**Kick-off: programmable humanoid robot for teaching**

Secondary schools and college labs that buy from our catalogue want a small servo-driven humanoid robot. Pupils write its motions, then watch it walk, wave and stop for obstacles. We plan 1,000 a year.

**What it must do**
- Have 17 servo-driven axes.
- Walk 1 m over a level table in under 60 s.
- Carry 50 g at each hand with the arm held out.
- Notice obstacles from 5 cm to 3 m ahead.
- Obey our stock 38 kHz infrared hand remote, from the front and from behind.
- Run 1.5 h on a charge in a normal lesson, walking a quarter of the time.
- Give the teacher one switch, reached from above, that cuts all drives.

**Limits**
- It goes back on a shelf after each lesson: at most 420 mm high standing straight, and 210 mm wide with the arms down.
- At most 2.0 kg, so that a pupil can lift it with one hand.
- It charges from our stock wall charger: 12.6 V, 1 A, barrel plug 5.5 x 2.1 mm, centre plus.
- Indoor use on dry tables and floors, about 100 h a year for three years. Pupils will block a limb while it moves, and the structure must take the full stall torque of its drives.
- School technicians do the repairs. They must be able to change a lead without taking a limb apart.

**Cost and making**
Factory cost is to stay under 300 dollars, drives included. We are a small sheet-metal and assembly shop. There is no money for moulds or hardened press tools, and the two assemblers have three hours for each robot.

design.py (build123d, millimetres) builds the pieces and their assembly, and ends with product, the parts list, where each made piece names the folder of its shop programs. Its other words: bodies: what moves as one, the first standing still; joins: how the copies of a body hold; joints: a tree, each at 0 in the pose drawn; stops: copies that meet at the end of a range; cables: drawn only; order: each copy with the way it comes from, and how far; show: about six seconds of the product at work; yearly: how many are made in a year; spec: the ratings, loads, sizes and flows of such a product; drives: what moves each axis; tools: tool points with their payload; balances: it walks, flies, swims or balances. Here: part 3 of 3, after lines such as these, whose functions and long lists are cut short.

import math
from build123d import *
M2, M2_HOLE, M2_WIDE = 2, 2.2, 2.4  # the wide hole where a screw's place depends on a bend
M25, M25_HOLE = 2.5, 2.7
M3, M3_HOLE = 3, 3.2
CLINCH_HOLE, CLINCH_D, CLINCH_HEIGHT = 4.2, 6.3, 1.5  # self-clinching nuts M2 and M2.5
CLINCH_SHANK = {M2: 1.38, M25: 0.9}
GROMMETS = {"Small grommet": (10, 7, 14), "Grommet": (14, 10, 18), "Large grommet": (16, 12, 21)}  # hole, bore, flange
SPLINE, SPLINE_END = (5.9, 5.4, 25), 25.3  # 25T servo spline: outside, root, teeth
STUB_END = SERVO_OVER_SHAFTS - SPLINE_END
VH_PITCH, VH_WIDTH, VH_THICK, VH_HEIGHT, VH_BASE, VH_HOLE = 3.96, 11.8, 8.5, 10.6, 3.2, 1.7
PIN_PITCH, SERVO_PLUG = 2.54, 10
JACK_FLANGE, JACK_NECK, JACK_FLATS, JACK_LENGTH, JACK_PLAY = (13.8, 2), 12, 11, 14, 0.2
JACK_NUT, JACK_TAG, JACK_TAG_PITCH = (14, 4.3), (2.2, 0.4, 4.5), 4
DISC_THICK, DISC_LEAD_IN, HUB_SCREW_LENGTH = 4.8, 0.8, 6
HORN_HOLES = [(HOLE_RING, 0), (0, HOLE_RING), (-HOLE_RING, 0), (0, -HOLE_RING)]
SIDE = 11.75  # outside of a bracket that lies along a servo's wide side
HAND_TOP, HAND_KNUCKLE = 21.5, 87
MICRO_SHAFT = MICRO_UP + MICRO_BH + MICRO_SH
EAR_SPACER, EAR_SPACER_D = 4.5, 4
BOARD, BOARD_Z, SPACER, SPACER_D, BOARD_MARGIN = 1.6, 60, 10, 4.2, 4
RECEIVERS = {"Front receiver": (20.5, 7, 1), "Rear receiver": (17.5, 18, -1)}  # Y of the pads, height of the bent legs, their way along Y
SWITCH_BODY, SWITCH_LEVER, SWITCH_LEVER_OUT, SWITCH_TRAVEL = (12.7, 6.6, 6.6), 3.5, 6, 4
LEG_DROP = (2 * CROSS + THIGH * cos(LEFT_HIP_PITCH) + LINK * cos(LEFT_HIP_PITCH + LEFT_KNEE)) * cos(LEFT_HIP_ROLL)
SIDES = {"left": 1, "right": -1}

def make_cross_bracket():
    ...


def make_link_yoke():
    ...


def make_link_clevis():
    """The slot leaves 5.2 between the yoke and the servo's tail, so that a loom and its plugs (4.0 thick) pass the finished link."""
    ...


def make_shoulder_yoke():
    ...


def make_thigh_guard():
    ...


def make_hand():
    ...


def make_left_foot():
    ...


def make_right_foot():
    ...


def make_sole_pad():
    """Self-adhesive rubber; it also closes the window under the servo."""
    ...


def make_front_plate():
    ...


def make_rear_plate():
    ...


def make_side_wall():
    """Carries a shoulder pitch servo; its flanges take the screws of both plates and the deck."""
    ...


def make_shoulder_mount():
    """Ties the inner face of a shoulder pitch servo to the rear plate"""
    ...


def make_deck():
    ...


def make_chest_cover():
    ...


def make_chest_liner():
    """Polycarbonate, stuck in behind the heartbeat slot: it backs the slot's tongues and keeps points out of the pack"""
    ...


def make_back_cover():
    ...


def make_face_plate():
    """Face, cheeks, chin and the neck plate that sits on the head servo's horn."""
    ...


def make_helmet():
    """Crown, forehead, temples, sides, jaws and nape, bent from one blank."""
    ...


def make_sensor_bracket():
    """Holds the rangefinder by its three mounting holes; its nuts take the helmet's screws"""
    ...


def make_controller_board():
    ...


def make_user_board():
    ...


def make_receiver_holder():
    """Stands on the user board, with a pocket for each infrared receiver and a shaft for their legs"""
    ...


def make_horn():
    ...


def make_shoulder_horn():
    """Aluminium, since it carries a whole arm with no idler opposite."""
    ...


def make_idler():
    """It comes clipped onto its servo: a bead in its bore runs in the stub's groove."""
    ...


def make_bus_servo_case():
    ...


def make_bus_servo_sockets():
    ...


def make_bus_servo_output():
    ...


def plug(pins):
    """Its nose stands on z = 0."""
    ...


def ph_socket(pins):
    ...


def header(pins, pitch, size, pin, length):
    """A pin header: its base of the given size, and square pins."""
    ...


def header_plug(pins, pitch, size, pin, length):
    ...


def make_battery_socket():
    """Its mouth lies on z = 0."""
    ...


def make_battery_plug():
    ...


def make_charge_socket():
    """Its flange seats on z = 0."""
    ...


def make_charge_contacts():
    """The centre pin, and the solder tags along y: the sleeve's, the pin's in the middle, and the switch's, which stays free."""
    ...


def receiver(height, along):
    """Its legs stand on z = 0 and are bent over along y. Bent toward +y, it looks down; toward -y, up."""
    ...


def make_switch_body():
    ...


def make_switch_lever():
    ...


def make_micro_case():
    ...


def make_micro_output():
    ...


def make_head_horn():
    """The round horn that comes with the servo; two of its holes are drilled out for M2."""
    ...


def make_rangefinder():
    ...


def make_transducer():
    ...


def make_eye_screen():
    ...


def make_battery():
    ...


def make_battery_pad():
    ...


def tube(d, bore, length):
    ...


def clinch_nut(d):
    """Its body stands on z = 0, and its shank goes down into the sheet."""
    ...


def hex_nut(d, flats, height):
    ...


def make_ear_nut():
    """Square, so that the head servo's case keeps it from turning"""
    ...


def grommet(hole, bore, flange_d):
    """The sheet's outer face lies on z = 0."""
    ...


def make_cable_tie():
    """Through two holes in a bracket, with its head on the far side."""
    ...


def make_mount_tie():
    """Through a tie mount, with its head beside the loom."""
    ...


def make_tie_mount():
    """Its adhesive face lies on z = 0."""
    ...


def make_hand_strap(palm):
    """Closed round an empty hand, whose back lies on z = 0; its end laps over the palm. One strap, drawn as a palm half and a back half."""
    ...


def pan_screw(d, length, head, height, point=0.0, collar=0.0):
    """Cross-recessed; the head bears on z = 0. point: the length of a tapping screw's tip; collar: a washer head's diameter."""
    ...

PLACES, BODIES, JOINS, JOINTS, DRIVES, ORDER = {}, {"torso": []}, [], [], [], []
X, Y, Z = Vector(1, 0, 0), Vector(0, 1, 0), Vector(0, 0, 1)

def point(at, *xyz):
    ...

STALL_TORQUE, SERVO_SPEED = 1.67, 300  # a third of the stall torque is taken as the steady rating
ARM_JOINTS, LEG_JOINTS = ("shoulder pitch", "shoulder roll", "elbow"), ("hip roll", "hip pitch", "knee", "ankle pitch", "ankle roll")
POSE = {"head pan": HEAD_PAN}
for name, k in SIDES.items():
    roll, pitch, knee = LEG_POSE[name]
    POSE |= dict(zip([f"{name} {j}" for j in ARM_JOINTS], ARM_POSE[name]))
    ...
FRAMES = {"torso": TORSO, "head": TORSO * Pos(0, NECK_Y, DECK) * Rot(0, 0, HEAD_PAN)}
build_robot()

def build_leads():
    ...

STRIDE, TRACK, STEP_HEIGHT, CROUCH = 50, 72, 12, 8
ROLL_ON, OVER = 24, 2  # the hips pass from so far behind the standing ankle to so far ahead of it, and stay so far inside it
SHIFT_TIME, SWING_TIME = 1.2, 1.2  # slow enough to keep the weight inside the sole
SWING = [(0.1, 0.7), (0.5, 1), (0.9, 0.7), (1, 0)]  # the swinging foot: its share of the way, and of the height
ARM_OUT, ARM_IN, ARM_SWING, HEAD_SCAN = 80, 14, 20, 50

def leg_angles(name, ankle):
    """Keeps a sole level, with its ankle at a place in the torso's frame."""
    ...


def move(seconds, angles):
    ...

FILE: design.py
def walk(swinging, standing, start, end):
    """One step, between two places beside the standing foot. With both soles down the body eases over that foot, and the arm on
    its side goes out as a counterweight; then the other foot passes. The standing hip bears up to 0.7 N m, but only for this second."""
    k, moves = SIDES[standing], []
    for share, lift in [(0, 0), *SWING]:
        ahead = 2 * share - 1
        stands = Vector(k * OVER, ahead * ROLL_ON, CROUCH - LEG_DROP)
        legs = leg_angles(standing, stands) | leg_angles(swinging, stands + start + (end - start) * share + Z * lift * STEP_HEIGHT)
        arms = {f"{standing} shoulder roll": -k * ARM_OUT, f"{swinging} shoulder roll": k * ARM_IN, f"{swinging} shoulder pitch": ahead * ARM_SWING, "left elbow": 0, "right elbow": 0}
        angles = legs | arms | {"head pan": k * ahead * HEAD_SCAN}
        moves.append(move(SWING_TIME / len(SWING), angles) | {"steady": True} if share else move(SHIFT_TIME, angles))
    return moves


def build_show():
    """Switched on, it walks two steps while it scans for obstacles, and waves."""
    greeting = {"right shoulder pitch": -150, "right shoulder roll": 40, "right elbow": -50, "left shoulder roll": -85, "left elbow": 70, "head pan": -25}
    stance, stride = FRAMES["left foot"].position - FRAMES["right foot"].position, Vector(TRACK, STRIDE)
    return [
        {"move": {"main switch": SWITCH_TRAVEL}, "seconds": 0.2}, {"light": True, "seconds": 0.2},
        *walk("right", "left", -stance, -stride), *walk("left", "right", stride, stance),
        move(SHIFT_TIME, POSE | greeting), *[move(0.35, {"right elbow": angle}) for angle in (10, -50)], move(1, POSE),
    ]


if __name__ == "__main__":
    cross_bracket, link_yoke, link_clevis, shoulder_yoke = make_cross_bracket(), make_link_yoke(), make_link_clevis(), make_shoulder_yoke()
    thigh_guard, hand, side_wall, shoulder_mount = make_thigh_guard(), make_hand(), make_side_wall(), make_shoulder_mount()
    horn, shoulder_horn, idler, sole_pad = make_horn(), make_shoulder_horn(), make_idler(), make_sole_pad()
    servo_case, servo_output, servo_sockets = make_bus_servo_case(), make_bus_servo_output(), make_bus_servo_sockets()
    bus_plug, four_pin_plug, four_pin_socket = plug(3), plug(4), ph_socket(4)
    limb_header, limb_plug = header(3, VH_PITCH, (VH_WIDTH, VH_THICK, VH_BASE), 1.14, 7.7), header_plug(3, VH_PITCH, (VH_WIDTH, VH_THICK, VH_HEIGHT), 1.14, 7.7)
    transducer, eye_screen = make_transducer(), make_eye_screen()
    bracket_tie, mount_tie, saddle = make_cable_tie(), make_mount_tie(), make_tie_mount()
    hand_strap, hand_strap_back = make_hand_strap(palm=True), make_hand_strap(palm=False)
    small_grommet, medium_grommet, large_grommet = (grommet(*sizes) for sizes in GROMMETS.values())
    spacer, ear_spacer = tube(SPACER_D, M3, SPACER), tube(EAR_SPACER_D, M2_HOLE, EAR_SPACER)
    small_clinch_nut, helmet_nut, neck_nut, ear_nut = clinch_nut(M2), clinch_nut(M25), hex_nut(M2, 4, 1.6), make_ear_nut()
    frame_screw, neck_screw, ear_screw = (pan_screw(M2, length, 4, 1.6) for length in (4, 5, 10))
    tapping_screw, helmet_screw, board_screw = pan_screw(M2, 6, 3.8, 1.66, point=1.6), pan_screw(M25, 6, 5, 2.1), pan_screw(M3, 6, 5.6, 2.4)
    hub_screw = pan_screw(M3, HUB_SCREW_LENGTH, 5.2, 1.9, collar=7.2)
    assembly = Compound(children=[
        PLACES["Front plate"][0] * make_front_plate(),  # Front plate-1
        PLACES["Rear plate"][0] * make_rear_plate(),  # Rear plate-1
        *[at * side_wall for at in PLACES["Side wall"]],  # Side wall
        *[at * shoulder_mount for at in PLACES["Shoulder mount"]],  # Shoulder mount
        PLACES["Deck"][0] * make_deck(),  # Deck-1
        PLACES["Chest cover"][0] * make_chest_cover(),  # Chest cover-1
        PLACES["Back cover"][0] * make_back_cover(),  # Back cover-1
        PLACES["Face plate"][0] * make_face_plate(),  # Face plate-1
        PLACES["Helmet"][0] * make_helmet(),  # Helmet-1
        PLACES["Sensor bracket"][0] * make_sensor_bracket(),  # Sensor bracket-1
        *[at * shoulder_yoke for at in PLACES["Shoulder yoke"]],  # Shoulder yoke
        *[at * link_yoke for at in PLACES["Link yoke"]],  # Link yoke
        *[at * link_clevis for at in PLACES["Link clevis"]],  # Link clevis
        *[at * hand for at in PLACES["Hand"]],  # Hand
        *[at * cross_bracket for at in PLACES["Cross bracket"]],  # Cross bracket
        *[at * thigh_guard for at in PLACES["Thigh guard"]],  # Thigh guard
        PLACES["Left foot"][0] * make_left_foot(),  # Left foot-1
        PLACES["Right foot"][0] * make_right_foot(),  # Right foot-1
        *[at * sole_pad for at in PLACES["Sole pad"]],  # Sole pad
        PLACES["Chest liner"][0] * make_chest_liner(),  # Chest liner-1
        *[at * horn for at in PLACES["Horn"]],  # Horn
        *[at * shoulder_horn for at in PLACES["Shoulder horn"]],  # Shoulder horn
        *[at * idler for at in PLACES["Idler"]],  # Idler
        PLACES["Controller board"][0] * make_controller_board(),  # Controller board-1
        PLACES["User board"][0] * make_user_board(),  # User board-1
        *[at * servo_case for at in PLACES["Bus servo case"]],  # Bus servo case
        *[at * servo_output for at in PLACES["Bus servo output"]],  # Bus servo output
        *[at * servo_sockets for at in PLACES["Bus servo sockets"]],  # Bus servo sockets
        PLACES["Head servo case"][0] * make_micro_case(),  # Head servo case-1
        PLACES["Head servo output"][0] * make_micro_output(),  # Head servo output-1
        PLACES["Head horn"][0] * make_head_horn(),  # Head horn-1
        PLACES["Rangefinder"][0] * make_rangefinder(),  # Rangefinder-1
        *[at * transducer for at in PLACES["Transducer"]],  # Transducer
        *[at * eye_screen for at in PLACES["Eye screen"]],  # Eye screen
        PLACES["Battery"][0] * make_battery(),  # Battery-1
        PLACES["Battery pad"][0] * make_battery_pad(),  # Battery pad-1
        PLACES["Switch body"][0] * make_switch_body(),  # Switch body-1
        PLACES["Switch lever"][0] * make_switch_lever(),  # Switch lever-1
        *[at * limb_header for at in PLACES["Limb header"]],  # Limb header
        *[at * limb_plug for at in PLACES["Limb plug"]],  # Limb plug
        *[at * four_pin_socket for at in PLACES["Four-pin socket"]],  # Four-pin socket
        *[at * bus_plug for at in PLACES["Bus plug"]],  # Bus plug
        *[at * four_pin_plug for at in PLACES["Four-pin plug"]],  # Four-pin plug
        PLACES["Two-pin socket"][0] * ph_socket(2),  # Two-pin socket-1
        PLACES["Two-pin plug"][0] * plug(2),  # Two-pin plug-1
        PLACES["Receiver holder"][0] * make_receiver_holder(),  # Receiver holder-1
        PLACES["Front receiver"][0] * receiver(*RECEIVERS["Front receiver"][1:]),  # Front receiver-1
        PLACES["Rear receiver"][0] * receiver(*RECEIVERS["Rear receiver"][1:]),  # Rear receiver-1
        *[at * small_grommet for at in PLACES["Small grommet"]],  # Small grommet
        *[at * medium_grommet for at in PLACES["Grommet"]],  # Grommet
        *[at * large_grommet for at in PLACES["Large grommet"]],  # Large grommet
        *[at * bracket_tie for at in PLACES["Cable tie"]],  # Cable tie
        *[at * saddle for at in PLACES["Tie mount"]],  # Tie mount
        *[at * mount_tie for at in PLACES["Mount tie"]],  # Mount tie
        *[at * hand_strap for at in PLACES["Hand strap"]],  # Hand strap
        *[at * hand_strap_back for at in PLACES["Hand strap back"]],  # Hand strap back
        PLACES["Battery socket"][0] * make_battery_socket(),  # Battery socket-1
        PLACES["Battery plug"][0] * make_battery_plug(),  # Battery plug-1
        PLACES["Charge socket"][0] * make_charge_socket(),  # Charge socket-1
        PLACES["Charge contacts"][0] * make_charge_contacts(),  # Charge contacts-1
        PLACES["Charge socket nut"][0] * hex_nut(JACK_NECK, *JACK_NUT),  # Charge socket nut-1
        PLACES["Head servo header"][0] * header(3, PIN_PITCH, (3 * PIN_PITCH, PIN_PITCH, PIN_PITCH), 0.64, 6),  # Head servo header-1
        PLACES["Head servo plug"][0] * header_plug(3, PIN_PITCH, (3 * PIN_PITCH, PIN_PITCH, SERVO_PLUG), 0.64, 6),  # Head servo plug-1
        *[at * spacer for at in PLACES["Spacer"]],  # Spacer
        *[at * tapping_screw for at in PLACES["Tapping screw"]],  # Tapping screw
        *[at * ear_spacer for at in PLACES["Ear spacer"]],  # Ear spacer
        *[at * small_clinch_nut for at in PLACES["Clinch nut"]],  # Clinch nut
        *[at * helmet_nut for at in PLACES["Helmet nut"]],  # Helmet nut
        *[at * neck_nut for at in PLACES["Neck nut"]],  # Neck nut
        *[at * ear_nut for at in PLACES["Ear nut"]],  # Ear nut
        *[at * neck_screw for at in PLACES["Neck screw"]],  # Neck screw
        *[at * neck_screw for at in PLACES["Horn screw"]],  # Horn screw
        *[at * ear_screw for at in PLACES["Ear screw"]],  # Ear screw
        *[at * frame_screw for at in PLACES["Frame screw"]],  # Frame screw
        *[at * helmet_screw for at in PLACES["Helmet screw"]],  # Helmet screw
        *[at * board_screw for at in PLACES["Board screw"]],  # Board screw
        *[at * hub_screw for at in PLACES["Black hub screw"]],  # Black hub screw
        *[at * hub_screw for at in PLACES["Bright hub screw"]],  # Bright hub screw
    ])


def bracket(folder):
    return {"folder": folder, "material": "aluminium 5052-H32", "finish": "#ecebf0 paint"}


def bought(name, material, finish, grams, **more):
    return {"bought": name, "material": material, "finish": finish, "grams": grams, **more}


def thread(male, d, pitch, start, end, at=(0, 0)):
    return {"male": male, "d": d, "pitch": pitch, "from": [*at, start], "to": [*at, end]}


BUS_SERVO = "serial bus servo LX-824HV, 9 to 12.6 V, 2 A stall, 1.67 N m, 240 deg, metal gears, ball bearings, potentiometer"
HEAD_SERVO = "hobby servo micro 13 g, metal gears, 0.18 N m"
RANGEFINDER = "ultrasonic rangefinder module with RGB light, 40 kHz, 2 to 400 cm, 5 V, I2C"
SWITCH = "slide switch SPDT, 12.7 x 6.6, 4 mm travel, right angle, 0.5 A 50 V"
JACK = "DC barrel socket, panel 5.5 x 2.1, M12, 24 V 3 A"
PACK = "lithium polymer battery pack 3S of 505085 cells, 11.1 V, 2000 mAh, 10 C, with protection and balancing board, thermistor cut-off, and one lead for load and charge"
HUB_SCREW = "washer-head screw M3x6, cross recess, with locking patch"

product = {
    "name": "Programmable humanoid robot with 17 servos",
    "yearly": 1000,
    "pieces": {
        **{name: bracket(name.lower().replace(" ", "_")) for name in (
            "Front plate", "Rear plate", "Side wall", "Shoulder mount", "Deck", "Chest cover", "Back cover", "Face plate", "Helmet",
            "Sensor bracket", "Shoulder yoke", "Link yoke", "Link clevis", "Hand", "Cross bracket", "Thigh guard", "Left foot", "Right foot")},
        "Sole pad": {"folder": "sole_pad", "material": "rubber", "finish": "black rubber"},
        "Chest liner": {"folder": "chest_liner", "material": "PC", "finish": "black plastic"},
        "Receiver holder": {"folder": "receiver_holder", "material": "PA12", "finish": "black plastic"},
        "Controller board": {"folder": "controller_board", "material": "FR4", "finish": "black plastic"},
        "User board": {"folder": "user_board", "material": "FR4", "finish": "blue plastic"},
        "Bus servo case": bought(BUS_SERVO, "PA6-GF30", "#2e2e30 plastic", 55.1, threads=[thread(False, M3, 0.5, -STUB_END, 7 - STUB_END)]),
        "Bus servo output": bought(BUS_SERVO, "steel", "steel", 1.3, threads=[thread(False, M3, 0.5, SPLINE_END, SPLINE_END - 6)]),
        "Bus servo sockets": bought(BUS_SERVO, "PA6", "white plastic", 0.6),
        "Idler": bought(BUS_SERVO, "acetal (POM)", "black plastic", 1.4),
        "Horn": bought("servo horn, round, 20 mm, 25T, as packed with the servo", "PA6-GF30", "black plastic", 1.4),
        "Shoulder horn": bought("servo horn, aluminium, round, 20 mm, 25T, 4 x M2", "aluminium", "aluminium", 3.6, threads=[thread(False, M2, 0.4, 0, DISC_THICK, at) for at in HORN_HOLES]),
        "Head servo case": bought(HEAD_SERVO, "PA6-GF30", "black plastic", 12.7),
        "Head servo output": bought(HEAD_SERVO, "brass", "brass", 0.7, threads=[thread(False, M2, 0.4, MICRO_SHAFT, MICRO_SHAFT - 4)]),
        "Head horn": bought("micro servo horn, round, 21T", "acetal (POM)", "black plastic", 0.7),
        "Rangefinder": bought(RANGEFINDER, "ABS", "black plastic", 12),
        "Transducer": bought(RANGEFINDER, "aluminium", "aluminium", 2.3),
        "Eye screen": bought(RANGEFINDER, "PC", "#1478ff plastic", 0.2),
        "Battery": bought(PACK, "lithium polymer", "black plastic", 145),
        "Battery pad": bought("self-adhesive hook-and-loop pad 78 x 38", "fabric", "black plastic", 2),
        "Switch body": bought(SWITCH, "steel", "zinc steel", 1.5),
        "Switch lever": bought(SWITCH, "acetal (POM)", "black plastic", 0.2),
        "Limb header": bought("JST VH board header B3P-VH, 3 pins, 10 A", "PA6", "white plastic", 0.9),
        "Limb plug": bought("JST VH plug VHR-3N with latch and crimp contacts, 10 A", "PA6", "white plastic", 1.2),
        "Four-pin socket": bought("JST PH board socket B4B-PH-K, 4 pins", "PA6", "white plastic", 0.25),
        "Two-pin socket": bought("JST PH board socket B2B-PH-K, 2 pins", "PA6", "white plastic", 0.15),
        "Two-pin plug": bought("JST PH plug PHR-2 with crimp contacts", "PA6", "white plastic", 0.15),
        "Bus plug": bought("JST PH plug PHR-3 with crimp contacts", "PA6", "white plastic", 0.2),
        "Four-pin plug": bought("JST PH plug PHR-4 with crimp contacts", "PA6", "white plastic", 0.25),
        **{name: bought("infrared receiver TSOP38238, 38 kHz, 5 V", "PC", "black plastic", 0.3) for name in RECEIVERS},
        **{name: bought(f"rubber grommet for a {hole} mm hole, {hole} x {bore}, 1.5 mm panel", "rubber", "black rubber", grams, flexible=True)
           for (name, (hole, bore, _)), grams in zip(GROMMETS.items(), (0.7, 1.06, 1.38))},
        **{name: bought("cable tie 2.5 x 100, nylon, 80 N", "pa66", "black plastic", 0.3, flexible=True) for name in ("Cable tie", "Mount tie")},
        "Tie mount": bought("self-adhesive mount for 2.5 mm ties, 12.5 x 12.5, acrylic adhesive", "ABS", "black plastic", 0.25),
        **{name: bought("hook-and-loop strap 12.5 x 150, hooks and loops back to back", "fabric", "black plastic", 0.5) for name in ("Hand strap", "Hand strap back")},  # the halves of one strap
        "Battery socket": bought("XT30 cable connector, male, 15 A, 30 A peak", "PA6", "yellow plastic", 1),
        "Battery plug": bought("XT30 cable plug, female, 15 A, 30 A peak", "PA6", "yellow plastic", 1),
        "Charge socket": bought(JACK, "PA6-GF30", "black plastic", 2, threads=[thread(True, JACK_NECK, 1, -JACK_LENGTH, 0)]),
        "Charge contacts": bought(JACK, "brass", "nickel", 0.4),
        "Charge socket nut": bought(JACK, "brass", "nickel", 2.1, threads=[thread(False, JACK_NECK, 1, 0, JACK_NUT[1])]),
        "Head servo header": bought("pin header 1 x 3, 2.54 mm", "PA6", "black plastic", 0.2),
        "Head servo plug": bought("servo plug 1 x 3, 2.54 mm, with crimp contacts", "PA6", "black plastic", 0.4),
        "Spacer": {"bought": "STANDOFF M3x10"},
        "Ear spacer": bought("nylon spacer 4 x 2.2 x 4.5", "PA6", "white plastic", 0.05),
        "Clinch nut": bought("self-clinching nut M2, S-M2-2, for sheet from 1.4", "steel", "zinc steel", 0.4, threads=[thread(False, M2, 0.4, CLINCH_HEIGHT, -CLINCH_SHANK[M2])]),
        "Helmet nut": {"bought": "CLINCH M2.5"},
        "Neck nut": {"bought": "ISO4032 M2"},
        "Ear nut": bought("square nut DIN 562 M2", "steel", "zinc steel", 0.13, threads=[thread(False, M2, 0.4, 0, 1.2)]),
        "Tapping screw": {"bought": "TAPPING 2x6", "finish": "nickel"},
        # The ISO 7045 screws are set with a drop of low-strength threadlocker, which isn't listed as a join
        "Neck screw": {"bought": "ISO7045 M2x5", "finish": "nickel"},
        "Horn screw": {"bought": "ISO7045 M2x5", "finish": "nickel"},
        "Ear screw": {"bought": "ISO7045 M2x10", "finish": "nickel"},
        "Frame screw": {"bought": "ISO7045 M2x4", "finish": "nickel"},
        "Helmet screw": {"bought": "ISO7045 M2.5x6", "finish": "nickel"},
        "Board screw": {"bought": "ISO7045 M3x6", "finish": "nickel"},
        "Black hub screw": bought(HUB_SCREW, "steel", "blackened steel", 0.6, threads=[thread(True, M3, 0.5, 0, -HUB_SCREW_LENGTH)]),
        "Bright hub screw": bought(HUB_SCREW, "steel", "nickel", 0.6, threads=[thread(True, M3, 0.5, 0, -HUB_SCREW_LENGTH)]),
    },
    "bodies": BODIES,
    "joins": JOINS,
    "joints": JOINTS,
    "stops": [{"joint": "main switch", "at": at, "between": ["Switch lever-1", "Switch body-1"]} for at in (0, SWITCH_TRAVEL)],
    "drives": DRIVES,
    "tools": [{"on": f"Hand-{n}", "at": point(at, 0, HAND_KNUCKLE, SIDE), "payload_kg": 0.05} for n, at in enumerate(PLACES["Hand"], 1)],
    "balances": True,
    # Rails. Battery, 11.1 V, 20 A: 16 AWG through the XT30 pair to J1, then the transistors that the main switch turns on.
    # Each bus servo has its own driver and potentiometer inside, and draws 0.02 A at rest, 0.1 A running free, 0.73 A at its rating and 2 A stalled.
    # Bus, 11.1 V: a 10 A VH plug and a sleeved 20 AWG trunk for each limb, and from it a 24 AWG tap and a 2 A PH plug for each servo.
    #   J3 and J4, 10 A fuses: hip roll, hip pitch, knee, ankle pitch, ankle roll; 3.7 A at their rating, 10 A stalled.
    #   J2 and J5, 7 A fuses: shoulder pitch, shoulder roll, elbow; 2.2 A at their rating, 6 A stalled.
    #   All sixteen draw 11.7 A at their rating; if more than ten stall together, the pack's protection board cuts in.
    # 5 V, 2 A: step-down converter U1, behind a 2 A fuse. 3.3 V, 0.6 A: regulator U2, from 5 V or from USB with the drives off.
    # Head servo, 0.8 A stalled: 5 V and a pulse from J6, by its own lead. User board: 5 V and serial data from J7, by a four-core lead;
    #   a series resistor in each data line keeps a board on USB from feeding the other.
    # Rangefinder and eye lights: 5 V and I2C from the user board's J2, by a four-core lead; its J4 to J6 take the user's modules.
    # The infrared receivers stand on the user board, and the tilt sensor sits on the controller.
    # Charge, 12.6 V, 1 A: from the maker's wall charger into the barrel socket in the rear plate, by a two-core lead to J9, through
    #   a 2 A fuse to J1, and so through the pack's protection board, which balances the cells and cuts off by voltage and by its thermistor.
    # There are no brakes and no stop button: the main switch cuts all drives.
    # Leads and looms are bought with their plugs, sleeves and small grommets on; the order lists each plug where it goes in
    "cables": build_leads(),
    "order": ORDER,
    "show": build_show(),
    "spec": {
        "grams": 1800, "volts": 11.1, "run_hours": 1.5,
        "loads": [{"joint": f"left {joint}", "newton_metres": STALL_TORQUE} for joint in ARM_JOINTS + LEG_JOINTS],
    },
}
